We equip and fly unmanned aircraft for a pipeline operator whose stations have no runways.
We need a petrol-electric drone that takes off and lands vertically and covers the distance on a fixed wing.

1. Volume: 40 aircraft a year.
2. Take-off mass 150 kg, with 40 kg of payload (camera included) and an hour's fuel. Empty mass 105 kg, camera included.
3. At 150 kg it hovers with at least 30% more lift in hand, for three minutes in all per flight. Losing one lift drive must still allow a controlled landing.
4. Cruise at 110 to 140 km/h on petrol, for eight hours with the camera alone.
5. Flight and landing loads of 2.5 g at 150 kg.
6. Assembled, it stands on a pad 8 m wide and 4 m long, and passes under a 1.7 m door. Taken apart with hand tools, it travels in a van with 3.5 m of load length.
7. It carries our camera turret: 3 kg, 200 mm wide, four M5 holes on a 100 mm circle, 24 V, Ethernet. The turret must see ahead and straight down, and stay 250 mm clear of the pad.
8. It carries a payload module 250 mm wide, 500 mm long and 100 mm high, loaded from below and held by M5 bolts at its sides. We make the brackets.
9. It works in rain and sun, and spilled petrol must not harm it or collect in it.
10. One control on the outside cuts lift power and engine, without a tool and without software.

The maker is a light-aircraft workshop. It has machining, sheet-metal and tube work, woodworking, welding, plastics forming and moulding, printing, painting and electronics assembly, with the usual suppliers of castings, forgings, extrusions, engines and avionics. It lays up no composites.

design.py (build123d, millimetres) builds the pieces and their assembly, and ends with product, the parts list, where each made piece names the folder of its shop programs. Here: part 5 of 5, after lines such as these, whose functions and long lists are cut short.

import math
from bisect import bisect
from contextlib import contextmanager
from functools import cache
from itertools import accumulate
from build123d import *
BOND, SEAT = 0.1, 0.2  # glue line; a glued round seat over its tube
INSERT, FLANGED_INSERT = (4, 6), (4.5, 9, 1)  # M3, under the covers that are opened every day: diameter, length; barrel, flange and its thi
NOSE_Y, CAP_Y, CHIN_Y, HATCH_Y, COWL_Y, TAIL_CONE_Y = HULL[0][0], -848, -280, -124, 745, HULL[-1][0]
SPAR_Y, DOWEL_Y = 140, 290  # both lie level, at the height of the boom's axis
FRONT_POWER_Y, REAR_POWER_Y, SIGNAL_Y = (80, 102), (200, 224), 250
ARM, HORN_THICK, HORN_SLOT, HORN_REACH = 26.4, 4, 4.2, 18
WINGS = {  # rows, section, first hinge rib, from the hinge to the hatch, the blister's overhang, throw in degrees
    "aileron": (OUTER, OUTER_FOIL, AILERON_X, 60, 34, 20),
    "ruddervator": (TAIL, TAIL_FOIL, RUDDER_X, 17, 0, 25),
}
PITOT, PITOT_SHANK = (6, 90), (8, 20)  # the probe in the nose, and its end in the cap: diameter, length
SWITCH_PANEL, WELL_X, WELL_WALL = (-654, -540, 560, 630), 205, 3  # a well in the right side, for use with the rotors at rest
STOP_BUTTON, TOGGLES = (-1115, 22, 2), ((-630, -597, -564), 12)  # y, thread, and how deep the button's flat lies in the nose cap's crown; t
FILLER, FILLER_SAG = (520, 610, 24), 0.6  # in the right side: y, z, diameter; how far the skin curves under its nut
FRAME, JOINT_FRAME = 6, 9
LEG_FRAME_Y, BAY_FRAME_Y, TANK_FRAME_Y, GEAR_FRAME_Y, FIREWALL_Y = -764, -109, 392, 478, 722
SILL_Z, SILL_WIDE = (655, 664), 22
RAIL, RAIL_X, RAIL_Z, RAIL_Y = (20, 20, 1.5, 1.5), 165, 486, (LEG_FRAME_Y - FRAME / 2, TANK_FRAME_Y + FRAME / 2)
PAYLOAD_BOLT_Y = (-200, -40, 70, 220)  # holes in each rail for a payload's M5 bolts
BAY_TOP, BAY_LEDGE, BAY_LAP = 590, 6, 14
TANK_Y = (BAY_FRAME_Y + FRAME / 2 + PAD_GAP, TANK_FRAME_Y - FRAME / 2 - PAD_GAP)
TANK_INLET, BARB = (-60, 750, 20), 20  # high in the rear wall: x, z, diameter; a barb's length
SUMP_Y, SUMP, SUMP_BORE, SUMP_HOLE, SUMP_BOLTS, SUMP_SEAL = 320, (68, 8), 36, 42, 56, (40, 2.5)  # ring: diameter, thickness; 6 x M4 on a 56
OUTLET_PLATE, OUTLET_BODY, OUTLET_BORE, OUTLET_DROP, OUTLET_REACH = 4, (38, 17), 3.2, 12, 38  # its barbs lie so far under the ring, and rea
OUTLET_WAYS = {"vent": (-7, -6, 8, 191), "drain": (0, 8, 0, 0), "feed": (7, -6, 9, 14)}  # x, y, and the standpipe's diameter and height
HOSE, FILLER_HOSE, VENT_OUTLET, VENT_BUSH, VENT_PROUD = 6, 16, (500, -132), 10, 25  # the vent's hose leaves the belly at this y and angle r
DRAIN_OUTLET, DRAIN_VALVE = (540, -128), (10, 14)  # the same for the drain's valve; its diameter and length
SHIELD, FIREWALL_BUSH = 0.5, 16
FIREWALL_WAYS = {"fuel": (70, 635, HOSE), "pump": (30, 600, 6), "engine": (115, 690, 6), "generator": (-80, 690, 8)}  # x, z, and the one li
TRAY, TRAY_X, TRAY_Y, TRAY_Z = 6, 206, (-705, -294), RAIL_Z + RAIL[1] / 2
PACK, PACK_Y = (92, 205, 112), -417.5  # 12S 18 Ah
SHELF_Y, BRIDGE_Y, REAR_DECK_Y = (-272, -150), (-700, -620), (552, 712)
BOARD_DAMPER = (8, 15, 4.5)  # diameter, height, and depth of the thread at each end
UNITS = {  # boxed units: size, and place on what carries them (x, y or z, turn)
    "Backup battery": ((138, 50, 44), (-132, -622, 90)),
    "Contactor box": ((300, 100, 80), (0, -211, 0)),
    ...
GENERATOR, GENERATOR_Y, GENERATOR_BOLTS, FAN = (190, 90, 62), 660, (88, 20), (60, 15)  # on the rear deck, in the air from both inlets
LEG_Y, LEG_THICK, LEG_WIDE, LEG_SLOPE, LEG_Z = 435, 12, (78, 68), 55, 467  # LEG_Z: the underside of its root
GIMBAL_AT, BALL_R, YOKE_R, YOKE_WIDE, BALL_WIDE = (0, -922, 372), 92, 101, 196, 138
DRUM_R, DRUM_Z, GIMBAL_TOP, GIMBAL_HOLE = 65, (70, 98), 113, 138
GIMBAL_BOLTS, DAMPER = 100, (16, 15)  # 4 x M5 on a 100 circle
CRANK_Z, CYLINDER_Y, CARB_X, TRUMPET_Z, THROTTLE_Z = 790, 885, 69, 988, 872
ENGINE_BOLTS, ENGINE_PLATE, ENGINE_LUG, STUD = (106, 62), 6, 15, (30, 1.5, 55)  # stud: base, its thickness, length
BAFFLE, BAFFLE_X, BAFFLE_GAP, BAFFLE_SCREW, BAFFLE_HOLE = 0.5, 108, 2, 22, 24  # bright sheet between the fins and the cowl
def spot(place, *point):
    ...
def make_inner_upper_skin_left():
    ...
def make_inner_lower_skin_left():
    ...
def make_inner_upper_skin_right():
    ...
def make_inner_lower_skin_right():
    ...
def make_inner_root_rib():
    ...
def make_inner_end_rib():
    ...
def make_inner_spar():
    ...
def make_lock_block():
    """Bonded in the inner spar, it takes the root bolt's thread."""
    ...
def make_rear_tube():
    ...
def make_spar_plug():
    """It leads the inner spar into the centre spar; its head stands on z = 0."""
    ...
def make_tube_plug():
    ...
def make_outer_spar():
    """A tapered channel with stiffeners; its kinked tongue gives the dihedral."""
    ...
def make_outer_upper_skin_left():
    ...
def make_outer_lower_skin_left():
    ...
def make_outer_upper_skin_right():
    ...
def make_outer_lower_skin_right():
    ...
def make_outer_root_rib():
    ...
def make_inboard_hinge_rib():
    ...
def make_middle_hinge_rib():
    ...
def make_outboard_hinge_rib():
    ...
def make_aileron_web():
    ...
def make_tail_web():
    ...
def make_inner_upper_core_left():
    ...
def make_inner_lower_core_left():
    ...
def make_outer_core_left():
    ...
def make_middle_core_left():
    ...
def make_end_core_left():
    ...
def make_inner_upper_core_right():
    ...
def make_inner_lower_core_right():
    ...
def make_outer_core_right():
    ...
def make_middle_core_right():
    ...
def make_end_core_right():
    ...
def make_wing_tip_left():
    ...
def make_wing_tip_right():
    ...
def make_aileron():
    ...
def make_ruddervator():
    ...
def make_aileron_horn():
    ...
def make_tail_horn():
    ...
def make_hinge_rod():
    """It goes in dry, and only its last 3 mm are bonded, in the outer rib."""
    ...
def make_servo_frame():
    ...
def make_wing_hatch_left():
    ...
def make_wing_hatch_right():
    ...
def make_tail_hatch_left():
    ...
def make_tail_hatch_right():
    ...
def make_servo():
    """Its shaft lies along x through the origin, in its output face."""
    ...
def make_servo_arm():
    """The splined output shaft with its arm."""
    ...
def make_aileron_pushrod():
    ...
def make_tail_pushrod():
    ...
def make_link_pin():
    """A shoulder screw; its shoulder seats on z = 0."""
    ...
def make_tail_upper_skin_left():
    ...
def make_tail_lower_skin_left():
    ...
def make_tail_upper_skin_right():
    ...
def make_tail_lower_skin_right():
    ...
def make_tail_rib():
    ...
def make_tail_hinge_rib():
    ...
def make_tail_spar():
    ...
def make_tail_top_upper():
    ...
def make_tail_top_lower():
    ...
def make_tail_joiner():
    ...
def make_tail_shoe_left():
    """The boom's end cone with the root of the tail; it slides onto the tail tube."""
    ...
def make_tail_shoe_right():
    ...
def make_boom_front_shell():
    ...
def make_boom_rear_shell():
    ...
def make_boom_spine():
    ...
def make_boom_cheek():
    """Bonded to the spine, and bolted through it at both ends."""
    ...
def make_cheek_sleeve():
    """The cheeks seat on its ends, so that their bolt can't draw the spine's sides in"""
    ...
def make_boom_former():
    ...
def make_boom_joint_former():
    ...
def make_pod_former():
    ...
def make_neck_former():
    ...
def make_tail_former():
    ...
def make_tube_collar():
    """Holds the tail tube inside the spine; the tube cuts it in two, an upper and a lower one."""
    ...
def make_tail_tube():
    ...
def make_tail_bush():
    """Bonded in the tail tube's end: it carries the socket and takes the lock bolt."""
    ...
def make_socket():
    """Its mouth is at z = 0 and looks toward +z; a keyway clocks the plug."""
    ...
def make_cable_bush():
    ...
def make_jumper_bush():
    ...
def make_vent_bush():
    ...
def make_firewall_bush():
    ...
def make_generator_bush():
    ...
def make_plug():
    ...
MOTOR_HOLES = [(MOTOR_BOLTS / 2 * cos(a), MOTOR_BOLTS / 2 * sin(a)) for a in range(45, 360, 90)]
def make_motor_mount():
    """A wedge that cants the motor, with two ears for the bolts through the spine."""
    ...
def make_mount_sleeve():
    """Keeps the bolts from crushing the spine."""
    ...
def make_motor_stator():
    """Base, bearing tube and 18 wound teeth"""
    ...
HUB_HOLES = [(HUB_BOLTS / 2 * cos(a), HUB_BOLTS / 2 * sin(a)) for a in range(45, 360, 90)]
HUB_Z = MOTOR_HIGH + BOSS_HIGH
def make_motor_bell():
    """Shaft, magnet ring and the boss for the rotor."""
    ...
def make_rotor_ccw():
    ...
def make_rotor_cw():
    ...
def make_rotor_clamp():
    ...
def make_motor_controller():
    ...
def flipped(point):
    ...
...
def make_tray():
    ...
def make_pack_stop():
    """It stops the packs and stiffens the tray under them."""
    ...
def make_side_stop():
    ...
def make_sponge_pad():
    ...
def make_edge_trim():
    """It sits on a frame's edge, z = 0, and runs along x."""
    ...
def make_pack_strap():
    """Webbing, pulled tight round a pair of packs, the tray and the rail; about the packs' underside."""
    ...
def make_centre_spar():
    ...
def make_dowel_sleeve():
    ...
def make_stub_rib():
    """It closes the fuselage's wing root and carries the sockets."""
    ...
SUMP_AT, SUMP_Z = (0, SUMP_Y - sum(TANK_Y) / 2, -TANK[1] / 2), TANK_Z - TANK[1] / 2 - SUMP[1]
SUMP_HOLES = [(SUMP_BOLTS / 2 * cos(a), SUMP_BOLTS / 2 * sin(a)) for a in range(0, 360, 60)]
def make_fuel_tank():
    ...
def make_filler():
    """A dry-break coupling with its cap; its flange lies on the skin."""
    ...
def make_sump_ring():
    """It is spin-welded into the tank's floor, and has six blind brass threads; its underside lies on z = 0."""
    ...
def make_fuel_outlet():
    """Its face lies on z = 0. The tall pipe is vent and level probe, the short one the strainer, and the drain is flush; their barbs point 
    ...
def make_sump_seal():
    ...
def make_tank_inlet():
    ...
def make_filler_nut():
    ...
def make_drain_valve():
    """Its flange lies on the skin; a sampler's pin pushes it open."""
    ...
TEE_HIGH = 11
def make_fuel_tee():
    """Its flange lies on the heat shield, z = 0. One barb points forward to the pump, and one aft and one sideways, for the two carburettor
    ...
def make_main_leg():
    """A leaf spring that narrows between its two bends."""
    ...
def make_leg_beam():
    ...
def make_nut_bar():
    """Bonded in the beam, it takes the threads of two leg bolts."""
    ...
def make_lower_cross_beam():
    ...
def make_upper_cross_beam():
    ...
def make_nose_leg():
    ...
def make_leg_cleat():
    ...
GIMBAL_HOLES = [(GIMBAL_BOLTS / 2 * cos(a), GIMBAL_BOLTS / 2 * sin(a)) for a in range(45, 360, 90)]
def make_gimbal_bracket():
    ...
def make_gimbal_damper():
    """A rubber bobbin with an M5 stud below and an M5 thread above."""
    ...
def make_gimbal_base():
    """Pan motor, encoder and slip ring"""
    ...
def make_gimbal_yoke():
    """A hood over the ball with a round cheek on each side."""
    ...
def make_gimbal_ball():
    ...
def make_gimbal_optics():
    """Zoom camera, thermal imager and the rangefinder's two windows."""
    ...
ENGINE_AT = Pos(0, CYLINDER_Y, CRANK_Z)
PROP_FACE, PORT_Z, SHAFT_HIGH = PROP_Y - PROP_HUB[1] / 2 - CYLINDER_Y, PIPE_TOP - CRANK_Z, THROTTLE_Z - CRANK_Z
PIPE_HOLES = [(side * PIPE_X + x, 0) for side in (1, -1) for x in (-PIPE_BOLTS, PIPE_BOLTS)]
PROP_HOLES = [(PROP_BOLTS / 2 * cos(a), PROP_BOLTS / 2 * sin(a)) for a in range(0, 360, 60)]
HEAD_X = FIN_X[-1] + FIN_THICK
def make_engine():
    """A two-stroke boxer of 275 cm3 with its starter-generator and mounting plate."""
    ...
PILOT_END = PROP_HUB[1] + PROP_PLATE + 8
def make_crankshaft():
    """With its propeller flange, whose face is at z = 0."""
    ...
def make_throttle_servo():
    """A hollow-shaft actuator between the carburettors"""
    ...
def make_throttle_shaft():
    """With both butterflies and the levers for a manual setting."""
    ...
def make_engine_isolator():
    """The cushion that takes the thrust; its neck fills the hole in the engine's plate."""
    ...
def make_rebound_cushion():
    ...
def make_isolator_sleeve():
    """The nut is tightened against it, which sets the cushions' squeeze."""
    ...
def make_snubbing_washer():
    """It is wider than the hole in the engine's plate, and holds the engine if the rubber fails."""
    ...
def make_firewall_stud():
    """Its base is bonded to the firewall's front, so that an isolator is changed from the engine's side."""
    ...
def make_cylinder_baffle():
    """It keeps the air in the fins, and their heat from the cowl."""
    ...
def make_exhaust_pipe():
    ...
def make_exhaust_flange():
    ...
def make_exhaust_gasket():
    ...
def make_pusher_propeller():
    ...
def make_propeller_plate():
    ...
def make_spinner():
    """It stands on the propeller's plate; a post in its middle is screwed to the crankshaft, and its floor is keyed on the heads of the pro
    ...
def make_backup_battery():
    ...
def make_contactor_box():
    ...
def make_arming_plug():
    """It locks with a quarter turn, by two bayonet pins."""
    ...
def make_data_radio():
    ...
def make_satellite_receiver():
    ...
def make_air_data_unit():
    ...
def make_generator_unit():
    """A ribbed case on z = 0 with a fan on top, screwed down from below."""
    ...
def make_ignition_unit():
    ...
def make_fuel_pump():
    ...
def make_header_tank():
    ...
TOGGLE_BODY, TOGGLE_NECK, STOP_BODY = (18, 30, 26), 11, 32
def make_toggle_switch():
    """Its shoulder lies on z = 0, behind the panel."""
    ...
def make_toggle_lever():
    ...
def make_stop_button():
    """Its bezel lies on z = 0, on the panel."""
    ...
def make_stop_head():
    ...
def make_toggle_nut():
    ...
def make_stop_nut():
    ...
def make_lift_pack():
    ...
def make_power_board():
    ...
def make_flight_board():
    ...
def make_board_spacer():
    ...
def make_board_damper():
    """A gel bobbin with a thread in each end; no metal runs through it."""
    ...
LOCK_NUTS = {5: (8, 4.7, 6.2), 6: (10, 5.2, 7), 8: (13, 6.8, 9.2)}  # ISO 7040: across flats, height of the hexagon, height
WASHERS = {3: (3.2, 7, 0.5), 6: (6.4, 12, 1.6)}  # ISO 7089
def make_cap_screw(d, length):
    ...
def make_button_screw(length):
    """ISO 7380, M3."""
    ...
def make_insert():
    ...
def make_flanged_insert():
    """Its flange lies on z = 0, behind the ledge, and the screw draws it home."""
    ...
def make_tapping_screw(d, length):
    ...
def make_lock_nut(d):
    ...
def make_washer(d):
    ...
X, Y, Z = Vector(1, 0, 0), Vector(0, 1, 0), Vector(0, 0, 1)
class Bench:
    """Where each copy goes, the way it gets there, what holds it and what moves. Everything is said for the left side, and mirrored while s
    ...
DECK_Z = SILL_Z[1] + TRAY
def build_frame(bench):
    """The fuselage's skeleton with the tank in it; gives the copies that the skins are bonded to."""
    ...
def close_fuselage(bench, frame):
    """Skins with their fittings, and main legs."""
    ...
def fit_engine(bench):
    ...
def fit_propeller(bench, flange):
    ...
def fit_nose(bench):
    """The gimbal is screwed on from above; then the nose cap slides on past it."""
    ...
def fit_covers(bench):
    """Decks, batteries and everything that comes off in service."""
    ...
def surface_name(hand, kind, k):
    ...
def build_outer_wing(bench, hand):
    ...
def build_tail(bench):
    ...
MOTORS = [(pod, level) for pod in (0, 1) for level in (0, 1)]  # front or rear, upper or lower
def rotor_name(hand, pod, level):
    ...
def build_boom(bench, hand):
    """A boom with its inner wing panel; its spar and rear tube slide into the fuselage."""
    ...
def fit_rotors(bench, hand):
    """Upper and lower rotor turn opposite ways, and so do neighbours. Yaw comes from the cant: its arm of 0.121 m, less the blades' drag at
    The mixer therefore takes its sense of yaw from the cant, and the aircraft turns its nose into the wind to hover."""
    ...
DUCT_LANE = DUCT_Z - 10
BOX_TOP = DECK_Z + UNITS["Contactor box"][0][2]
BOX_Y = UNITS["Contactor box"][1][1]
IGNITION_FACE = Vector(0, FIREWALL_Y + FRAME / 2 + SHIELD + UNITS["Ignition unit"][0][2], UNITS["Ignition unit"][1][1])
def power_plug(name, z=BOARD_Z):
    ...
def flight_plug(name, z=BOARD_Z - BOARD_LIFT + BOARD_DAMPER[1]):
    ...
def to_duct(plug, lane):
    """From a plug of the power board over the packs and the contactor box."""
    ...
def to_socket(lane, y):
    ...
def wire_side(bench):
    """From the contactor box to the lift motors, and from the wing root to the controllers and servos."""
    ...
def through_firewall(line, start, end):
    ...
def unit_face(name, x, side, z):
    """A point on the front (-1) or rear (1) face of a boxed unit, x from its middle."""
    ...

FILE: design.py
def wire_fuselage(bench):
    cable, generator_front, drop = bench.cable, GENERATOR_Y - GENERATOR[1] / 2, REAR_DECK_Y[0] + 10
    for x in PACK_X:
        for colour, lane in (("red", 0.9 * x - 8), ("black", 0.9 * x + 8)):
            cable(11, colour, (lane, PACK_Y + 80, TRAY_Z + TRAY + PACK[2]), (lane, PACK_Y + 80, BOX_TOP - 28), (lane, BOX_Y - 50, BOX_TOP - 28))
        cable(5, "white", (0.9 * x, PACK_Y + 96, TRAY_Z + TRAY + PACK[2]), (0.9 * x, PACK_Y + 96, DECK_Z + 20), (0.9 * x, BOX_Y - 50, DECK_Z + 20))
    monitor = Vector(PACK_X[2] + PACK[0] / 2 - 8, BOX_Y - 50, DECK_Z + 20)
    cable(5, "grey", power_plug("pack monitor"), power_plug("pack monitor", 635), (monitor.X, PACK_Y, 635), monitor - Y * 45, monitor)
    for plug, side in (("left wing", 1), ("right wing", -1)):
        cable(6, "grey", *to_duct(plug, 45 * side), *((x * side, y, z) for x, y, z in to_socket(45, SIGNAL_Y)))
    for colour, lane, start in (("red", -32, to_duct("generator", -32)), ("orange", -20, ((-20, BOX_Y, BOX_TOP), (-20, BOX_Y, DUCT_LANE))), ("grey", 8, to_duct("generator link", 8))):
        cable(6, colour, *start, (lane, drop, DUCT_LANE), (lane, drop, DECK_Z + 25), (lane, generator_front, DECK_Z + 25))
    cable(4, "yellow", power_plug("stop"), power_plug("stop", 640), (0, BOX_Y - 110, BOX_TOP - 15), (0, BOX_Y - 50, BOX_TOP - 15))
    plug, down = power_plug("switches") - X * 4, BRIDGE_Y[0] - 35
    cable(3.5, "yellow", spot(STOP_AT, 0, 0, -STOP_BODY), spot(STOP_AT, 0, 0, -STOP_BODY - 20), (100, down, DECK_Z + 2), (100, down, SWITCH_Z), (plug.X, plug.Y, SWITCH_Z), plug)
    x = WELL_X - WELL_WALL - TOGGLE_BODY[2]
    for k, y in enumerate(TOGGLES[0], 1):
        plug = power_plug("switches") + X * (4 * k - 4) if k < 3 else power_plug("master switch")
        cable(3.5 if k < 3 else 6, "yellow" if k < 3 else "red", (-x, y, SWITCH_Z), (40 - x, y, SWITCH_Z), Vector(plug.X, plug.Y, SWITCH_Z + 8 * k), plug)

    loom = IGNITION_FACE + Vector(25, 40, -9)
    cable(6, "grey", *to_duct("engine", 20), (20, GEAR_FRAME_Y, DUCT_LANE), *through_firewall("engine", generator_front - 10, loom.Y), loom, loom - Y * 40)
    under, behind = through_firewall("pump", UNITS["Fuel pump"][1][1], IGNITION_FACE.Y - 8)
    cable(6, "grey", (under.X, under.Y, SILL_Z[1] - UNITS["Fuel pump"][0][2]), under, behind, (behind.X, behind.Y, IGNITION_FACE.Z - UNITS["Ignition unit"][0][1] / 2))
    cable(8, "orange", *through_firewall("generator", GENERATOR_Y + GENERATOR[1] / 2, 772), (-34, 772, CRANK_Z - 52))
    servo, lead = ENGINE_AT.position + Vector(-8, -18, SHAFT_HIGH - 10), IGNITION_FACE + Vector(-10, 0, 7)
    cable(4, "grey", lead, (lead.X, 812, lead.Z), (-61, 812, 760), (-61, 812, servo.Z), servo - Y * 30, servo)

    battery = Vector(UNITS["Backup battery"][1][0], power_plug("battery").Y, TRAY_Z + TRAY + UNITS["Backup battery"][0][2])
    cable(6, "red", power_plug("battery"), power_plug("battery", 575), battery + Z * 29, battery)
    cable(5, "grey", power_plug("flight board"), power_plug("flight board", 550), flight_plug("power board", 550), flight_plug("power board"))
    gimbal, video = Vector(GIMBAL_AT) + Z * (GIMBAL_TOP + 8), unit_face("Data radio", -4, -1, DECK_Z + 10)
    cable(6, "grey", power_plug("gimbal"), power_plug("gimbal", 580), (power_plug("gimbal").X, LEG_FRAME_Y - 50, 580), gimbal + Vector(4, 0, 80), gimbal + X * 4)
    cable(5, "blue", gimbal - X * 4, (video.X, gimbal.Y, video.Z), video)
    for start, name, x in ((power_plug("radio"), "Data radio", 30), (flight_plug("radio"), "Data radio", -30), (flight_plug("receiver"), "Satellite receiver", 0), (flight_plug("air data"), "Air data unit", 0)):
        end = unit_face(name, x, 1, DECK_Z + 10)
        cable(4, "grey", start, (start.X, start.Y, end.Z - 52), end + Vector(0, 40, -38), end + Y * 40, end)
    sender, bay = Vector(0, SUMP_Y - OUTLET_BODY[0] / 2, SUMP_Z - OUTLET_DROP), BAY_TOP - 3
    cable(3, "grey", flight_plug("fuel level"), flight_plug("fuel level", 645), (-20, PACK_Y - 60, 645), (0, CHIN_Y, 645), (0, BAY_FRAME_Y - 40, bay), (0, sender.Y - 16, bay), sender - Y * 8, sender)

def lay_hoses(bench):
    """Filler to tank; sump to header tank, pump, tee and both carburettors; the tank's vent and drain; the pitot's two tubes."""
    hose, level = bench.cable, FIREWALL_WAYS["fuel"][1]
    (point, normal), inlet = FILLER_SPOT, Vector(TANK_INLET[0], TANK_Y[1] + BARB, TANK_INLET[1])
    barb = point - normal * (BARB + 22)
    hose(FILLER_HOSE, "yellow", barb, barb - normal * 20, (inlet.X, barb.Y, barb.Z), (inlet.X, barb.Y, inlet.Z), inlet)
    vent, drain, feed = (Vector(x, SUMP_Y + OUTLET_REACH, SUMP_Z - OUTLET_DROP) for x, *_ in OUTLET_WAYS.values())
    header = unit_face("Header tank", 30, -1, level)
    hose(HOSE, "yellow", feed, (feed.X, LEG_Y, feed.Z), header - Y * 35, header)
    header, pump = unit_face("Header tank", 30, 1, level), unit_face("Fuel pump", -20, 1, level)
    hose(HOSE, "yellow", header, header + Y * 30, (pump.X, header.Y + 30, level), pump)
    tee, riser, carb = Vector(FIREWALL_WAYS["fuel"][0], FIREWALL_Y + FRAME / 2 + SHIELD + TEE_HIGH, level), 784, CRANK_Z + 62
    hose(HOSE, "yellow", *through_firewall("fuel", pump.Y, FIREWALL_Y - FRAME / 2 - BARB))
    for side, start in ((1, [tee + Y * BARB]), (-1, [tee - X * BARB, flipped(tee)])):
        hose(HOSE, "yellow", *start, (side * tee.X, riser, level), (side * (CARB_X + 8), riser, carb), (side * CARB_X, CYLINDER_Y - 19, carb))
    point, normal = VENT_SPOT
    hose(HOSE, "yellow", vent, (vent.X, LEG_Y - 20, vent.Z - 5), (point.X + 45, GEAR_FRAME_Y + 14, 555), point - normal * 26, point + normal * VENT_PROUD)
    point, normal = DRAIN_SPOT
    barb = point - normal * (DRAIN_VALVE[1] + BARB)
    hose(HOSE, "yellow", drain, (drain.X, LEG_Y - 20, drain.Z - 5), (drain.X, point.Y - 30, 565), barb - normal * 25, barb)
    for side in (1, -1):
        start, end = NOSE_TIP + Vector(2 * side, PITOT_SHANK[1] - SEAT, 0), unit_face("Air data unit", 8 * side, -1, DECK_Z + 10)
        hose(3.5, "white", start, start + Y * 90, end - Y * 120, end)


def build():
    bench = Bench()
    frame = build_frame(bench)
    flange = fit_engine(bench)
    close_fuselage(bench, frame)
    fit_nose(bench)
    fit_covers(bench)
    for hand in bench.sides():
        build_boom(bench, hand)
        build_outer_wing(bench, hand)
        wire_side(bench)
    build_tail(bench)
    wire_fuselage(bench)
    lay_hoses(bench)
    for hand in bench.sides():
        fit_rotors(bench, hand)
    fit_propeller(bench, flange)
    return bench


def made(material, finish, *names):
    return {name: {"folder": name.lower().replace(" ", "_"), "material": material, "finish": finish} for name in names}


def pairs(*names):
    return [f"{name} {hand}" for name in names for hand in ("left", "right")]


def bought(what, material, finish, grams, *threads):
    return {"bought": what, "material": material, "finish": finish, "grams": grams} | ({"threads": [thread for group in threads for thread in group]} if threads else {})


def tapped(d, starts, way, deep, male=False):
    pitch = {3: 0.5, 4: 0.7, 5: 0.8, 6: 1, 8: 1.25, 12: 1, 22: 1, 24: 1}[d]
    return [{"male": male, "d": d, "pitch": pitch, "from": list(Vector(start)), "to": list(Vector(start) + way * deep)} for start in starts]


WHITE, BLACK, BARE, LAMINATE = "#e4e4e4 paint", "black plastic", "aluminium", "#33302c plastic"
# 16 N m at 4,600 rpm takes 107 A and 79 V of the 82 V that the packs keep under load.
MOTOR = "brushless outrunner motor 126 x 51, 24S, 64 rpm/V, 65 milliohm, 8.5 kW peak, with Hall sensor"
SERVO_UNIT = "brushless servo 20 mm, 24 V, dual CAN, 6 N m, 300:1, with arm"
ENGINE = "two-stroke boxer engine 275 cm3, 18 kW, with 2 kW starter-generator, carburettors and throttle actuator"
JUNCTION = "battery junction box 100 V 800 A: two contactors, precharge, fuses, charge relay, arming plug, and CAN monitor of current, cell voltages and thermistors"
GIMBAL = "camera gimbal with pan and tilt motors, 24 V 60 W: 30x zoom, thermal imager, laser rangefinder, Ethernet"
TOGGLE = "sealed locking toggle switch 28 V 20 A, M12"
STOP_UNIT = "sealed emergency stop button 22 mm, latching, two opening contacts 28 V 6 A, with a lead and a keyed plug"

if __name__ == "__main__":
    bench = build()
    assembly = Compound(children=[
        *bench.copies("Rail", make_rail()),  # Rail
        *bench.copies("Joint frame", make_joint_frame()),  # Joint frame
        *bench.copies("Leg frame", make_leg_frame()),  # Leg frame
        *bench.copies("Centre spar", make_centre_spar()),  # Centre spar
        *bench.copies("Front spar frame", make_front_spar_frame()),  # Front spar frame
        *bench.copies("Middle spar frame", make_middle_spar_frame()),  # Middle spar frame
        *bench.copies("Stub rib", make_stub_rib()),  # Stub rib
        *bench.copies("Dowel sleeve", make_dowel_sleeve()),  # Dowel sleeve
        *bench.copies("Rear spar frame", make_rear_spar_frame()),  # Rear spar frame
        *bench.copies("Socket", make_socket()),  # Socket
        *bench.copies("Edge trim", make_edge_trim()),  # Edge trim
        *bench.copies("Fuel tank", make_fuel_tank()),  # Fuel tank
        *bench.copies("Bay frame", make_bay_frame()),  # Bay frame
        *bench.copies("Sponge pad", make_sponge_pad()),  # Sponge pad
        *bench.copies("Tank frame", make_tank_frame()),  # Tank frame
        *bench.copies("Fuel outlet", make_fuel_outlet()),  # Fuel outlet
        *bench.copies("Tank inlet", make_tank_inlet()),  # Tank inlet
        *bench.copies("Sump ring", make_sump_ring()),  # Sump ring
        *bench.copies("Sump seal", make_sump_seal()),  # Sump seal
        *bench.copies("Leg beam", make_leg_beam()),  # Leg beam
        *bench.copies("Nut bar", make_nut_bar()),  # Nut bar
        *bench.copies("Gear frame", make_gear_frame()),  # Gear frame
        *bench.copies("Nose leg", make_nose_leg()),  # Nose leg
        *bench.copies("Leg cleat", make_leg_cleat()),  # Leg cleat
        *bench.copies("Lower cross beam", make_lower_cross_beam()),  # Lower cross beam
        *bench.copies("Upper cross beam", make_upper_cross_beam()),  # Upper cross beam
        *bench.copies("Gimbal bracket", make_gimbal_bracket()),  # Gimbal bracket
        *bench.copies("Tray", make_tray()),  # Tray
        *bench.copies("Pack stop", make_pack_stop()),  # Pack stop
        *bench.copies("Side stop", make_side_stop()),  # Side stop
        *bench.copies("Board spacer", make_board_spacer()),  # Board spacer
        *bench.copies("Power board", make_power_board()),  # Power board
        *bench.copies("Board damper", make_board_damper()),  # Board damper
        *bench.copies("Flight board", make_flight_board()),  # Flight board
        *bench.copies("Backup battery", make_backup_battery()),  # Backup battery
        *bench.copies("Sill", make_sill()),  # Sill
        *bench.copies("Engine bearer", make_engine_bearer()),  # Engine bearer
        *bench.copies("Front hatch lug", make_front_hatch_lug()),  # Front hatch lug
        *bench.copies("Middle hatch lug", make_middle_hatch_lug()),  # Middle hatch lug
        *bench.copies("Rear hatch lug", make_rear_hatch_lug()),  # Rear hatch lug
        *bench.copies("Rear deck", make_rear_deck()),  # Rear deck
        *bench.copies("Generator unit", make_generator_unit()),  # Generator unit
        *bench.copies("Fuel pump", make_fuel_pump()),  # Fuel pump
        *bench.copies("Header tank", make_header_tank()),  # Header tank
        *bench.copies("Firewall", make_firewall()),  # Firewall
        *bench.copies("Heat shield", make_heat_shield()),  # Heat shield
        *bench.copies("Firewall stud", make_firewall_stud()),  # Firewall stud
        *bench.copies("Engine isolator", make_engine_isolator()),  # Engine isolator
        *bench.copies("Rebound cushion", make_rebound_cushion()),  # Rebound cushion
        *bench.copies("Isolator sleeve", make_isolator_sleeve()),  # Isolator sleeve
        *bench.copies("Snubbing washer", make_snubbing_washer()),  # Snubbing washer
        *bench.copies("Fuel tee", make_fuel_tee()),  # Fuel tee
        *bench.copies("Upper cowl ring left", make_upper_cowl_ring_left()),  # Upper cowl ring left
        *bench.copies("Upper cowl ring right", make_upper_cowl_ring_right()),  # Upper cowl ring right
        *bench.copies("Lower cowl ring left", make_lower_cowl_ring_left()),  # Lower cowl ring left
        *bench.copies("Lower cowl ring right", make_lower_cowl_ring_right()),  # Lower cowl ring right
        *bench.copies("Firewall bush", make_firewall_bush()),  # Firewall bush
        *bench.copies("Generator bush", make_generator_bush()),  # Generator bush
        *bench.copies("Ignition unit", make_ignition_unit()),  # Ignition unit
        *bench.copies("Hatch ring left", make_hatch_ring_left()),  # Hatch ring left
        *bench.copies("Hatch ring right", make_hatch_ring_right()),  # Hatch ring right
        *bench.copies("Engine", make_engine()),  # Engine
        *bench.copies("Crankshaft", make_crankshaft()),  # Crankshaft
        *bench.copies("Throttle servo", make_throttle_servo()),  # Throttle servo
        *bench.copies("Throttle shaft", make_throttle_shaft()),  # Throttle shaft
        *bench.copies("Cylinder baffle", make_cylinder_baffle()),  # Cylinder baffle
        *bench.copies("Exhaust gasket", make_exhaust_gasket()),  # Exhaust gasket
        *bench.copies("Exhaust flange", make_exhaust_flange()),  # Exhaust flange
        *bench.copies("Exhaust pipe", make_exhaust_pipe()),  # Exhaust pipe
        *bench.copies("Tub", make_tub()),  # Tub
        *bench.copies("Vent bush", make_vent_bush()),  # Vent bush
        *bench.copies("Filler", make_filler()),  # Filler
        *bench.copies("Filler nut", make_filler_nut()),  # Filler nut
        *bench.copies("Drain valve", make_drain_valve()),  # Drain valve
        *bench.copies("Hatch ledge", make_hatch_ledge()),  # Hatch ledge
        *bench.copies("Bay ledge", make_bay_ledge()),  # Bay ledge
        *bench.copies("Main leg", make_main_leg()),  # Main leg
        *bench.copies("Chin left", make_chin_left()),  # Chin left
        *bench.copies("Nose ring left", make_nose_ring_left()),  # Nose ring left
        *bench.copies("Front ledge", make_front_ledge()),  # Front ledge
        *bench.copies("Rear ledge", make_rear_ledge()),  # Rear ledge
        *bench.copies("Keel strip", make_keel_strip()),  # Keel strip
        *bench.copies("Chin right", make_chin_right()),  # Chin right
        *bench.copies("Nose ring right", make_nose_ring_right()),  # Nose ring right
        *bench.copies("Switch well", make_switch_well()),  # Switch well
        *bench.copies("Toggle switch", make_toggle_switch()),  # Toggle switch
        *bench.copies("Toggle lever", make_toggle_lever()),  # Toggle lever
        *bench.copies("Toggle nut", make_toggle_nut()),  # Toggle nut
        *bench.copies("Stop button", make_stop_button()),  # Stop button
        *bench.copies("Stop head", make_stop_head()),  # Stop head
        *bench.copies("Stop nut", make_stop_nut()),  # Stop nut
        *bench.copies("Back left", make_back_left()),  # Back left
        *bench.copies("Inlet duct left", make_inlet_duct_left()),  # Inlet duct left
        *bench.copies("Front crown strip", make_front_crown_strip()),  # Front crown strip
        *bench.copies("Rear crown strip", make_rear_crown_strip()),  # Rear crown strip
        *bench.copies("Back right", make_back_right()),  # Back right
        *bench.copies("Inlet duct right", make_inlet_duct_right()),  # Inlet duct right
        *bench.copies("Gimbal collar", make_gimbal_collar()),  # Gimbal collar
        *bench.copies("Gimbal base", make_gimbal_base()),  # Gimbal base
        *bench.copies("Gimbal yoke", make_gimbal_yoke()),  # Gimbal yoke
        *bench.copies("Gimbal ball", make_gimbal_ball()),  # Gimbal ball
        *bench.copies("Gimbal optics", make_gimbal_optics()),  # Gimbal optics
        *bench.copies("Gimbal damper", make_gimbal_damper()),  # Gimbal damper
        *bench.copies("Nose cap", make_nose_cap()),  # Nose cap
        *bench.copies("Pitot", make_pitot()),  # Pitot
        *bench.copies("Rear hatch", make_rear_hatch()),  # Rear hatch
        *bench.copies("Shelf", make_shelf()),  # Shelf
        *bench.copies("Contactor box", make_contactor_box()),  # Contactor box
        *bench.copies("Arming plug", make_arming_plug()),  # Arming plug
        *bench.copies("Bridge", make_bridge()),  # Bridge
        *bench.copies("Data radio", make_data_radio()),  # Data radio
        *bench.copies("Satellite receiver", make_satellite_receiver()),  # Satellite receiver
        *bench.copies("Air data unit", make_air_data_unit()),  # Air data unit
        *bench.copies("Lift pack", make_lift_pack()),  # Lift pack
        *bench.copies("Pack strap", make_pack_strap()),  # Pack strap
        *bench.copies("Top hatch", make_top_hatch()),  # Top hatch
        *bench.copies("Arming ledge", make_arming_ledge()),  # Arming ledge
        *bench.copies("Arming panel", make_arming_panel()),  # Arming panel
        *bench.copies("Side panel", make_side_panel()),  # Side panel
        *bench.copies("Bay door", make_bay_door()),  # Bay door
        *bench.copies("Cowl left", make_cowl_left()),  # Cowl left
        *bench.copies("Cowl right", make_cowl_right()),  # Cowl right
        *bench.copies("Boom spine", make_boom_spine()),  # Boom spine
        *bench.copies("Boom former", make_boom_former()),  # Boom former
        *bench.copies("Pod former", make_pod_former()),  # Pod former
        *bench.copies("Boom joint former", make_boom_joint_former()),  # Boom joint former
        *bench.copies("Neck former", make_neck_former()),  # Neck former
        *bench.copies("Tail tube", make_tail_tube()),  # Tail tube
        *bench.copies("Tube collar", make_tube_collar()),  # Tube collar
        *bench.copies("Tail former", make_tail_former()),  # Tail former
        *bench.copies("Tail bush", make_tail_bush()),  # Tail bush
        *bench.copies("Cheek sleeve", make_cheek_sleeve()),  # Cheek sleeve
        *bench.copies("Boom cheek", make_boom_cheek()),  # Boom cheek
        *bench.copies("Mount sleeve", make_mount_sleeve()),  # Mount sleeve
        *bench.copies("Motor mount", make_motor_mount()),  # Motor mount
        *bench.copies("Motor stator", make_motor_stator()),  # Motor stator
        *bench.copies("Motor bell", make_motor_bell()),  # Motor bell
        *bench.copies("Jumper bush", make_jumper_bush()),  # Jumper bush
        *bench.copies("Motor controller", make_motor_controller()),  # Motor controller
        *bench.copies("Cable bush", make_cable_bush()),  # Cable bush
        *bench.copies("Inner spar", make_inner_spar()),  # Inner spar
        *bench.copies("Lock block", make_lock_block()),  # Lock block
        *bench.copies("Rear tube", make_rear_tube()),  # Rear tube
        *bench.copies("Spar plug", make_spar_plug()),  # Spar plug
        *bench.copies("Tube plug", make_tube_plug()),  # Tube plug
        *bench.copies("Boom front shell", make_boom_front_shell()),  # Boom front shell
        *bench.copies("Boom rear shell", make_boom_rear_shell()),  # Boom rear shell
        *bench.copies("Inner end rib", make_inner_end_rib()),  # Inner end rib
        *bench.copies("Inner root rib", make_inner_root_rib()),  # Inner root rib
        *bench.copies("Plug", make_plug()),  # Plug
        *bench.copies("Inner upper core left", make_inner_upper_core_left()),  # Inner upper core left
        *bench.copies("Inner lower core left", make_inner_lower_core_left()),  # Inner lower core left
        *bench.copies("Inner lower skin left", make_inner_lower_skin_left()),  # Inner lower skin left
        *bench.copies("Inner upper skin left", make_inner_upper_skin_left()),  # Inner upper skin left
        *bench.copies("Outer spar", make_outer_spar()),  # Outer spar
        *bench.copies("Outer root rib", make_outer_root_rib()),  # Outer root rib
        *bench.copies("Inboard hinge rib", make_inboard_hinge_rib()),  # Inboard hinge rib
        *bench.copies("Middle hinge rib", make_middle_hinge_rib()),  # Middle hinge rib
        *bench.copies("Outboard hinge rib", make_outboard_hinge_rib()),  # Outboard hinge rib
        *bench.copies("Aileron", make_aileron()),  # Aileron
        *bench.copies("Aileron horn", make_aileron_horn()),  # Aileron horn
        *bench.copies("Hinge rod", make_hinge_rod()),  # Hinge rod
        *bench.copies("Outer core left", make_outer_core_left()),  # Outer core left
        *bench.copies("Middle core left", make_middle_core_left()),  # Middle core left
        *bench.copies("End core left", make_end_core_left()),  # End core left
        *bench.copies("Outer lower skin left", make_outer_lower_skin_left()),  # Outer lower skin left
        *bench.copies("Servo frame", make_servo_frame()),  # Servo frame
        *bench.copies("Aileron web", make_aileron_web()),  # Aileron web
        *bench.copies("Outer upper skin left", make_outer_upper_skin_left()),  # Outer upper skin left
        *bench.copies("Wing tip left", make_wing_tip_left()),  # Wing tip left
        *bench.copies("Wing hatch left", make_wing_hatch_left()),  # Wing hatch left
        *bench.copies("Servo", make_servo()),  # Servo
        *bench.copies("Servo arm", make_servo_arm()),  # Servo arm
        *bench.copies("Aileron pushrod", make_aileron_pushrod()),  # Aileron pushrod
        *bench.copies("Link pin", make_link_pin()),  # Link pin
        *bench.copies("Inner upper core right", make_inner_upper_core_right()),  # Inner upper core right
        *bench.copies("Inner lower core right", make_inner_lower_core_right()),  # Inner lower core right
        *bench.copies("Inner lower skin right", make_inner_lower_skin_right()),  # Inner lower skin right
        *bench.copies("Inner upper skin right", make_inner_upper_skin_right()),  # Inner upper skin right
        *bench.copies("Outer core right", make_outer_core_right()),  # Outer core right
        *bench.copies("Middle core right", make_middle_core_right()),  # Middle core right
        *bench.copies("End core right", make_end_core_right()),  # End core right
        *bench.copies("Outer lower skin right", make_outer_lower_skin_right()),  # Outer lower skin right
        *bench.copies("Outer upper skin right", make_outer_upper_skin_right()),  # Outer upper skin right
        *bench.copies("Wing tip right", make_wing_tip_right()),  # Wing tip right
        *bench.copies("Wing hatch right", make_wing_hatch_right()),  # Wing hatch right
        *bench.copies("Tail joiner", make_tail_joiner()),  # Tail joiner
        *bench.copies("Tail top upper", make_tail_top_upper()),  # Tail top upper
        *bench.copies("Tail top lower", make_tail_top_lower()),  # Tail top lower
        *bench.copies("Tail spar", make_tail_spar()),  # Tail spar
        *bench.copies("Tail rib", make_tail_rib()),  # Tail rib
        *bench.copies("Tail hinge rib", make_tail_hinge_rib()),  # Tail hinge rib
        *bench.copies("Ruddervator", make_ruddervator()),  # Ruddervator
        *bench.copies("Tail horn", make_tail_horn()),  # Tail horn
        *bench.copies("Tail lower skin left", make_tail_lower_skin_left()),  # Tail lower skin left
        *bench.copies("Tail web", make_tail_web()),  # Tail web
        *bench.copies("Tail upper skin left", make_tail_upper_skin_left()),  # Tail upper skin left
        *bench.copies("Tail shoe left", make_tail_shoe_left()),  # Tail shoe left
        *bench.copies("Tail hatch left", make_tail_hatch_left()),  # Tail hatch left
        *bench.copies("Tail pushrod", make_tail_pushrod()),  # Tail pushrod
        *bench.copies("Tail lower skin right", make_tail_lower_skin_right()),  # Tail lower skin right
        *bench.copies("Tail upper skin right", make_tail_upper_skin_right()),  # Tail upper skin right
        *bench.copies("Tail shoe right", make_tail_shoe_right()),  # Tail shoe right
        *bench.copies("Tail hatch right", make_tail_hatch_right()),  # Tail hatch right
        *bench.copies("Rotor cw", make_rotor_cw()),  # Rotor cw
        *bench.copies("Rotor clamp", make_rotor_clamp()),  # Rotor clamp
        *bench.copies("Rotor ccw", make_rotor_ccw()),  # Rotor ccw
        *bench.copies("Pusher propeller", make_pusher_propeller()),  # Pusher propeller
        *bench.copies("Propeller plate", make_propeller_plate()),  # Propeller plate
        *bench.copies("Spinner", make_spinner()),  # Spinner
        *bench.copies("Leg screw", make_cap_screw(8, 30)),  # Leg screw
        *bench.copies("Insert", make_insert()),  # Insert
        *bench.copies("Flanged insert", make_flanged_insert()),  # Flanged insert
        *bench.copies("Hatch screw", make_button_screw(8)),  # Hatch screw
        *bench.copies("Panel screw", make_button_screw(8)),  # Panel screw
        *bench.copies("Nut M5", make_lock_nut(5)),  # Nut M5
        *bench.copies("Nut M6", make_lock_nut(6)),  # Nut M6
        *bench.copies("Nut M8", make_lock_nut(8)),  # Nut M8
        *bench.copies("Screw 2.9x13", make_tapping_screw(2.9, 13)),  # Screw 2.9x13
        *bench.copies("Screw 2.9x16", make_tapping_screw(2.9, 16)),  # Screw 2.9x16
        *bench.copies("Screw 2.9x6.5", make_tapping_screw(2.9, 6.5)),  # Screw 2.9x6.5
        *bench.copies("Screw 2.9x9.5", make_tapping_screw(2.9, 9.5)),  # Screw 2.9x9.5
        *bench.copies("Screw 3.9x13", make_tapping_screw(3.9, 13)),  # Screw 3.9x13
        *bench.copies("Screw M3x10", make_cap_screw(3, 10)),  # Screw M3x10
        *bench.copies("Screw M3x5", make_cap_screw(3, 5)),  # Screw M3x5
        *bench.copies("Screw M4x10", make_cap_screw(4, 10)),  # Screw M4x10
        *bench.copies("Screw M4x12", make_cap_screw(4, 12)),  # Screw M4x12
        *bench.copies("Screw M4x25", make_cap_screw(4, 25)),  # Screw M4x25
        *bench.copies("Screw M4x8", make_cap_screw(4, 8)),  # Screw M4x8
        *bench.copies("Screw M5x10", make_cap_screw(5, 10)),  # Screw M5x10
        *bench.copies("Screw M5x12", make_cap_screw(5, 12)),  # Screw M5x12
        *bench.copies("Screw M5x25", make_cap_screw(5, 25)),  # Screw M5x25
        *bench.copies("Screw M5x60", make_cap_screw(5, 60)),  # Screw M5x60
        *bench.copies("Screw M6x20", make_cap_screw(6, 20)),  # Screw M6x20
        *bench.copies("Screw M6x35", make_cap_screw(6, 35)),  # Screw M6x35
        *bench.copies("Screw M6x55", make_cap_screw(6, 55)),  # Screw M6x55
        *bench.copies("Screw M6x90", make_cap_screw(6, 90)),  # Screw M6x90
        *bench.copies("Washer M3", make_washer(3)),  # Washer M3
        *bench.copies("Washer M6", make_washer(6)),  # Washer M6
        *bench.copies("White screw", make_tapping_screw(2.9, 9.5)),  # White screw
    ])

    surfaces = {(hand, kind): [surface_name(hand, kind, k) for k in (0, 1)] for hand in ("left", "right") for kind in WINGS}
    rotors = [rotor_name(hand, *motor) for hand in ("left", "right") for motor in MOTORS]

    def spin(turns):
        return {name: 360 * turns for name in rotors}

    def steer(roll, pitch):
        return {name: pitch if kind == "ruddervator" else roll if hand == "left" else -roll for (hand, kind), names in surfaces.items() for name in names}

    product = {
        "name": "150 kg petrol-electric VTOL fixed-wing drone",
        "yearly": 40,
        "pieces": {
            **made("ASA", WHITE, "Nose cap", "Top hatch", "Side panel",
                   *pairs("Chin", "Back", "Inner upper skin", "Inner lower skin", "Outer upper skin", "Outer lower skin", "Tail upper skin", "Tail lower skin")),
            **made("PET", WHITE, "Tub", "Bay door"),
            **made("PC", WHITE, "Boom front shell", "Boom rear shell", "Aileron", "Ruddervator"),
            **made("PA12", WHITE, "Arming panel", "Rear hatch", "Gimbal collar", "Switch well", "Tail top upper", "Tail top lower", *pairs("Cowl", "Wing tip", "Tail shoe", "Wing hatch", "Tail hatch")),
            **made("PA12", "dark grey plastic", "Front ledge", "Rear ledge", "Arming ledge", "Hatch ledge", "Front crown strip", "Rear crown strip",
                   "Front hatch lug", "Middle hatch lug", "Rear hatch lug",
                   "Boom former", "Boom joint former", "Pod former", "Neck former", "Tail former", *pairs("Nose ring", "Hatch ring", "Upper cowl ring", "Lower cowl ring", "Inlet duct")),
            **made("PA12", "black paint", "Spinner"),
            **made("ASA", "white plastic", "Keel strip"),
            **made("plywood", "plywood", "Leg frame", "Joint frame", "Bay frame", "Front spar frame", "Middle spar frame", "Rear spar frame", "Tank frame", "Gear frame", "Firewall",
                   "Engine bearer", "Sill", "Tray", "Shelf", "Bridge", "Rear deck", "Bay ledge", "Stub rib", "Inner root rib", "Inner end rib", "Outer root rib"),
            **made("phenolic laminate", LAMINATE, "Aileron web", "Tail web", "Inboard hinge rib", "Middle hinge rib", "Outboard hinge rib", "Tail rib", "Tail hinge rib", "Servo frame", "Tube collar"),
            **made("aluminium 6061-T6", BARE, "Rail", "Dowel sleeve", "Lock block", "Rear tube", "Boom spine", "Boom cheek", "Cheek sleeve", "Tail tube", "Tail bush", "Tail spar",
                   "Tail joiner", "Mount sleeve", "Motor mount", "Rotor clamp", "Propeller plate", "Leg beam", "Nut bar", "Leg cleat", "Lower cross beam", "Upper cross beam", "Pack stop", "Side stop"),
            **made("foam", "#d8d2b8 plastic", *pairs("Inner upper core", "Inner lower core", "Outer core", "Middle core", "End core")),
            **made("aluminium 6061-T6", WHITE, "Aileron horn", "Tail horn"),
            **made("aluminium 7075-T6", BARE, "Centre spar", "Inner spar", "Outer spar"),
            **made("aluminium 7075-T6", WHITE, "Main leg", "Nose leg"),
            **made("aluminium 5052-H32", BARE, "Gimbal bracket", "Cylinder baffle"),
            **made("stainless steel 304", "stainless steel", "Heat shield", "Hinge rod"),
            **made("stainless steel 304", "blackened steel", "Exhaust pipe", "Exhaust flange"),
            **made("HDPE", "#e8e2cc plastic", "Fuel tank"),
            **made("FR4", "green plastic", "Power board", "Flight board"),
            "Motor stator": bought(MOTOR, "steel", "dark grey paint", 1080, tapped(5, MOTOR_HOLES, Z, 8)),
            "Motor bell": bought(MOTOR, "aluminium", BARE, 660, tapped(4, [(*at, HUB_Z) for at in HUB_HOLES], -Z, 10)),
            "Rotor cw": bought("carbon propeller 36 x 11.5 inch, clockwise", "carbon fibre", "#26262a plastic", 240),
            "Rotor ccw": bought("carbon propeller 36 x 11.5 inch, anticlockwise", "carbon fibre", "#26262a plastic", 240),
            "Motor controller": bought("potted motor controller 24S 120 A, dual CAN, with blade parking", "aluminium", BARE, 330),
            "Servo": bought(SERVO_UNIT, "aluminium", "black paint", 95),
            "Servo arm": bought(SERVO_UNIT, "aluminium", BARE, 8, tapped(3, [(HORN_THICK / 2, 0, -ARM)], -X, HORN_THICK)),
            "Aileron pushrod": bought("pushrod M3 with two rod ends, 124 mm", "steel", "light grey paint", 12),
            "Tail pushrod": bought("pushrod M3 with two rod ends, 81 mm", "steel", "light grey paint", 9),
            "Link pin": bought("shoulder screw 4 x 6, M3", "stainless steel", "stainless steel", 1.5, tapped(3, [(0, 0, 0)], -Z, HORN_THICK, male=True)),
            "Socket": bought("floating blind-mate socket 16 mm: one 200 A contact, or twelve of 7.5 A, keyed", "PA6", BLACK, 16),
            "Plug": bought("blind-mate plug 16 mm: one 200 A contact, or twelve of 7.5 A, keyed", "PA6", BLACK, 14),
            "Cable bush": bought("rubber grommet 16 x 10", "rubber", "black rubber", 1),
            "Jumper bush": bought("rubber grommet 30 x 27", "rubber", "black rubber", 1.5),
            "Vent bush": bought("Viton rubber grommet 10 x 6", "rubber", "black rubber", 0.5),
            "Firewall bush": bought("fire-sealing Viton rubber grommet 16 x 6", "rubber", "black rubber", 3),
            "Generator bush": bought("fire-sealing Viton rubber grommet 16 x 8", "rubber", "black rubber", 3),
            "Spar plug": bought("tapered nylon end plug for box section 60 x 30 x 3", "PA6", BLACK, 14),
            "Tube plug": bought("tapered nylon end plug for tube 20 x 2", "PA6", BLACK, 3),
            "Sponge pad": bought("self-adhesive nitrile sponge pad 60 x 14 x 6", "foam", "black rubber", 1),
            "Edge trim": bought("nitrile sponge edge trim for 6 mm, 50 long", "foam", "black rubber", 1.5),
            "Firewall stud": bought("bonding stud M8 x 55 on a 30 mm base", "stainless steel", "stainless steel", 27, tapped(8, [(0, 0, 0)], -Z, STUD[2], male=True)),
            "Exhaust gasket": bought("exhaust gasket, graphite on a steel core", "steel", "dark grey paint", 4),
            "Pack strap": bought("polyester battery strap 40 mm with hook-and-loop closure, 850 N", "fabric", "black fabric", 45),
            "Engine": bought(ENGINE, "aluminium", "#69696c paint", 8400, tapped(5, [(*at, PORT_Z) for at in PIPE_HOLES], Z, 9),
                             *(tapped(4, [(side * HEAD_X, y, 0) for y in (-BAFFLE_SCREW, BAFFLE_SCREW)], -X * side, 9) for side in (1, -1))),
            "Crankshaft": bought(ENGINE, "steel", "blackened steel", 1700, tapped(6, PROP_HOLES, -Z, 14), tapped(5, [(0, 0, PILOT_END)], -Z, 10)),
            "Throttle servo": bought(ENGINE, "aluminium", "black paint", 70),

            "Throttle shaft": bought(ENGINE, "steel", "#69696c paint", 70),
            "Engine isolator": bought("load cushion of a two-piece fail-safe mount 30 mm, 60 Shore A, with neck for a 16 mm hole", "silicone", "black rubber", 9),
            "Rebound cushion": bought("rebound cushion of a two-piece fail-safe mount 30 mm, 60 Shore A", "silicone", "black rubber", 8),
            "Isolator sleeve": bought("steel spacer sleeve 11 x 8.4 x 30", "steel", "zinc steel", 9),
            "Snubbing washer": bought("snubbing washer 30 x 8.4 x 2", "steel", "zinc steel", 10),
            "Pusher propeller": bought("carbon pusher propeller 30 x 20 inch", "carbon fibre", "#18181a plastic", 520),
            "Filler": bought("bulkhead dry-break fuelling coupling with cap, for 10 mm hose", "aluminium", BARE, 45, tapped(FILLER[2], [(0, 0, 0)], -Z, 22, male=True)),
            "Filler nut": bought("bulkhead nut M24 x 1", "aluminium", BARE, 3, tapped(FILLER[2], [(0, 0, 0)], Z, 4)),
            "Drain valve": bought("flush push-to-drain fuel valve, for 4 mm hose", "aluminium", BARE, 8),
            "Fuel tee": bought("bulkhead tee for 4 mm fuel hose", "stainless steel", "stainless steel", 25),
            "Tank inlet": bought("spin-weld barb for 10 mm hose, with non-return valve", "HDPE", BLACK, 8),
            "Sump ring": bought("spin-weld tank flange 36 mm with six blind M4 brass inserts", "HDPE", BLACK, 30, tapped(4, SUMP_HOLES, Z, SUMP[1] - 1)),
            "Sump seal": {"bought": "ORING 40x2.5", "material": "rubber FKM", "finish": "black rubber"},
            "Fuel outlet": bought("flanged fuel pick-up for 4 mm hoses, with strainer, water drain, vent with roll-over valve, and level sender 5 V", "aluminium", BARE, 110),
            "Header tank": bought("air-trap header tank 0.25 l with felt pick-up", "HDPE", "#e8e2cc plastic", 75),
            "Fuel pump": bought("fuel pump 24 V 20 W with filter and shut-off valve", "aluminium", "grey paint", 260),
            "Ignition unit": bought("twin ignition and engine interface 24 V 25 W, CAN", "aluminium", BARE, 320),
            "Generator unit": bought("fan-cooled starter-generator power unit 2 kW: 100 V charger, 24 V 20 A output, started, switched and read over CAN", "aluminium", "black paint", 1250, tapped(4, GENERATOR_HOLES, Z, 8)),
            "Toggle switch": bought(TOGGLE, "PA6", BLACK, 24, tapped(TOGGLES[1], [(0, 0, TOGGLE_NECK)], -Z, TOGGLE_NECK, male=True)),
            "Toggle lever": bought(TOGGLE, "stainless steel", "stainless steel", 4),
            "Toggle nut": bought("panel nut M12 x 1", "brass", "nickel", 2, tapped(TOGGLES[1], [(0, 0, 0)], Z, 3)),
            "Stop button": bought(STOP_UNIT, "PA6", "yellow plastic", 25, tapped(STOP_BUTTON[1], [(0, 0, -11)], Z, 11, male=True)),
            "Stop head": bought(STOP_UNIT, "PA6", "red plastic", 8),
            "Stop nut": bought("panel nut M22 x 1", "PA6", BLACK, 2, tapped(STOP_BUTTON[1], [(0, 0, 0)], Z, 5)),
            "Pitot": bought("pitot-static probe 6 x 90", "aluminium", BARE, 12),
            "Air data unit": bought("air data unit 5 V 0.3 W: air speed to 70 m/s and static pressure, serial", "ABS", BLACK, 35),
            "Contactor box": bought(JUNCTION, "PA6", "dark grey plastic", 1650),
            "Arming plug": bought(JUNCTION, "PA6", "red plastic", 25),
            "Lift pack": bought("lithium polymer pack 12S 44.4 V 18 Ah 35C with protection, balance lead and thermistor", "PVC", "#2c3e64 plastic", 4000),
            "Backup battery": bought("lithium-ion pack 6S 22.2 V 5 Ah in a hard case, with charger, protection and thermistor", "ABS", "#2c3e64 plastic", 620),
            "Data radio": bought("command and video radio 24 V 25 W with aerial, Ethernet and serial port", "aluminium", BARE, 280),
            "Satellite receiver": bought("dual satellite receiver with aerial and compass, 5 V 1 W", "ABS", "white plastic", 70),
            "Gimbal base": bought(GIMBAL, "aluminium", "dark grey paint", 450, tapped(5, [(*at, GIMBAL_TOP) for at in GIMBAL_HOLES], -Z, 9)),
            "Gimbal yoke": bought(GIMBAL, "aluminium", WHITE, 750),
            "Gimbal ball": bought(GIMBAL, "aluminium", WHITE, 900),
            "Gimbal optics": bought(GIMBAL, "glass", "#08080a plastic", 900),
            "Gimbal damper": bought("rubber bobbin mount 16 x 15, M5 male and female", "rubber", "black rubber", 8, tapped(5, [(0, 0, 0)], -Z, 7, male=True), tapped(5, [(0, 0, DAMPER[1])], -Z, 8)),
            "Board spacer": bought("nylon spacer 7 x 3.2 x 6", "PA6", "white plastic", 0.2),
            "Board damper": bought("silicone gel bobbin mount 8 x 15, M3 female both ends, 0.6 N/mm", "silicone", "blue rubber", 2,
                                   tapped(3, [(0, 0, 0)], Z, BOARD_DAMPER[2]), tapped(3, [(0, 0, BOARD_DAMPER[1])], -Z, BOARD_DAMPER[2])),
            "Insert": {"bought": "INSERT M3x6"},
            "Flanged insert": bought("flanged knurled brass insert M3 x 6", "brass", "brass", 0.9, tapped(3, [(0, 0, FLANGED_INSERT[2])], -Z, BAY_LEDGE + FLANGED_INSERT[2])),
            "Hatch screw": {"bought": "ISO7380 M3x8", "finish": WHITE},
            "Panel screw": {"bought": "ISO7380 M3x8", "finish": "blackened steel"},
            **{name: {"bought": "ISO4762 " + name.split()[1]} for name in bench.places if name.startswith("Screw M")},
            **{f"Screw {size}": {"bought": f"TAPPING {size}", "finish": "blackened steel"} for size in ("2.9x6.5", "2.9x9.5", "2.9x13", "2.9x16", "3.9x13")},
            "Leg screw": {"bought": "ISO4762 M8x30", "finish": WHITE},
            "White screw": {"bought": "TAPPING 2.9x9.5", "finish": WHITE},
            **{f"Nut M{d}": {"bought": f"ISO7040 M{d}"} for d in LOCK_NUTS},
            **{f"Washer M{d}": {"bought": f"ISO7089 M{d}"} for d in WASHERS},
        },
        "bodies": bench.bodies,
        "joins": bench.joins,
        "joints": bench.joints,
        "loops": bench.loops,
        "drives": bench.drives,
        # Rails:
        #   89 V, 440 A in hover, 720 A at full thrust: four packs, two in series, on 35 mm2 leads to the contactor box, and from there a pair
        #     of 16 mm2 leads for each pod; the inboard controller passes it on to the outboard one. Each controller feeds its motor by
        #     three 10 mm2 leads, and reads its Hall sensor by a thin grey one.
        #     Each pack's white lead brings its cell voltages and thermistor to the box, which reports them and the current over CAN.
        #   100 V, 12 A: the generator unit charges the packs through the contactor box; its three-phase lead also starts the engine.
        #     The flight board starts the engine, and sets, reads and stops the charge, by the unit's CAN lead.
        #   24 V, 15 A: the generator unit, set to 26 V, and the backup battery, by way of the master switch, each through a fuse and an ideal diode
        #     to the power board; the battery's charger hangs on the generator's side of its diode. The board fuses each branch: each side's four
        #     servos (7.5 A), gimbal (3 A), radio (2 A), contactor coils (7.5 A), ignition, throttle and fuel pump (5 A), and the logic of
        #     generator unit and contactor box (2 A each).
        #   5 V, 1 A: two regulators on the power board to the flight board and its sensors, and to nothing outside it.
        #   5 V, 0.3 A: a third regulator to satellite receiver, air data unit and level sender, each through a resettable fuse.
        # Two CAN buses run in the grey cables, and every controller and servo is on both. Each is one line from the left outer aileron servo to
        #   the right one, which terminate it: the branches to pods and tail, the first bus's to the contactor box, and the second's to the engine
        #   and the generator unit, go out and back in one cable.
        # The blue cable is Ethernet: the gimbal's pictures to the radio, and its commands back.
        # Stop: the button on the nose cap opens the contactors' coils and the supply of ignition and fuel pump; a toggle in the right side opens each
        #   alone. No processor holds them on: the flight board can only pull in a relay that stops the engine, and stops the rotors over CAN.
        #   The arming plug behind its screwed panel isolates the packs for service and transport.
        #   The button's lead has a plug under the top hatch, so that the nose cap comes off; unplugged, it stops everything too.
        # The thick yellow lines are fuel hoses, and the two white ones the pitot's tubes
        # Leads end in the plugs of their units, and lie in clips and ties
        "cables": bench.cables,
        "order": bench.groups + bench.steps,
        "balances": True,
        "tools": [{"on": "Rail-1", "at": [0, SPAR_Y, RAIL_Z], "payload_kg": 40}],
        "show": [
            {"move": spin(4) | {"gimbal tilt": 80, "gimbal pan": 60}, "seconds": 2, "steady": True},
            {"move": spin(8) | {"pusher": 1440, "throttle": 80, "gimbal pan": -60} | steer(20, 25), "seconds": 2, "steady": True},
            {"move": {"pusher": 2880, "gimbal tilt": 20} | steer(-20, -25), "seconds": 1.2, "steady": True},
            {"move": {"pusher": 3960, "throttle": 0, "gimbal tilt": 0, "gimbal pan": 0} | steer(0, 0), "seconds": 1, "steady": True},
        ],
        "spec": {"size": [6900, None, None], "grams": 105000, "volts": 89,
                 "flows": [{"of": "petrol", "bar": 0.1, "in": [TANK_INLET[0], TANK_Y[1] + BARB - 4, TANK_INLET[1]], "out": [OUTLET_WAYS["feed"][0], SUMP_Y + OUTLET_REACH - 4, SUMP_Z - OUTLET_DROP], "bore": 3}],
                 "loads": [{"on": "Motor mount-1", "newtons": 320, "way": [0, 0, 1]}, {"on": "Engine-1", "newtons": 500, "way": [0, -1, 0]},
                           {"on": "Rail-1", "newtons": 490, "way": [0, 0, -1], "at": [RAIL_X, PAYLOAD_BOLT_Y[2], RAIL_Z]}]},
    }
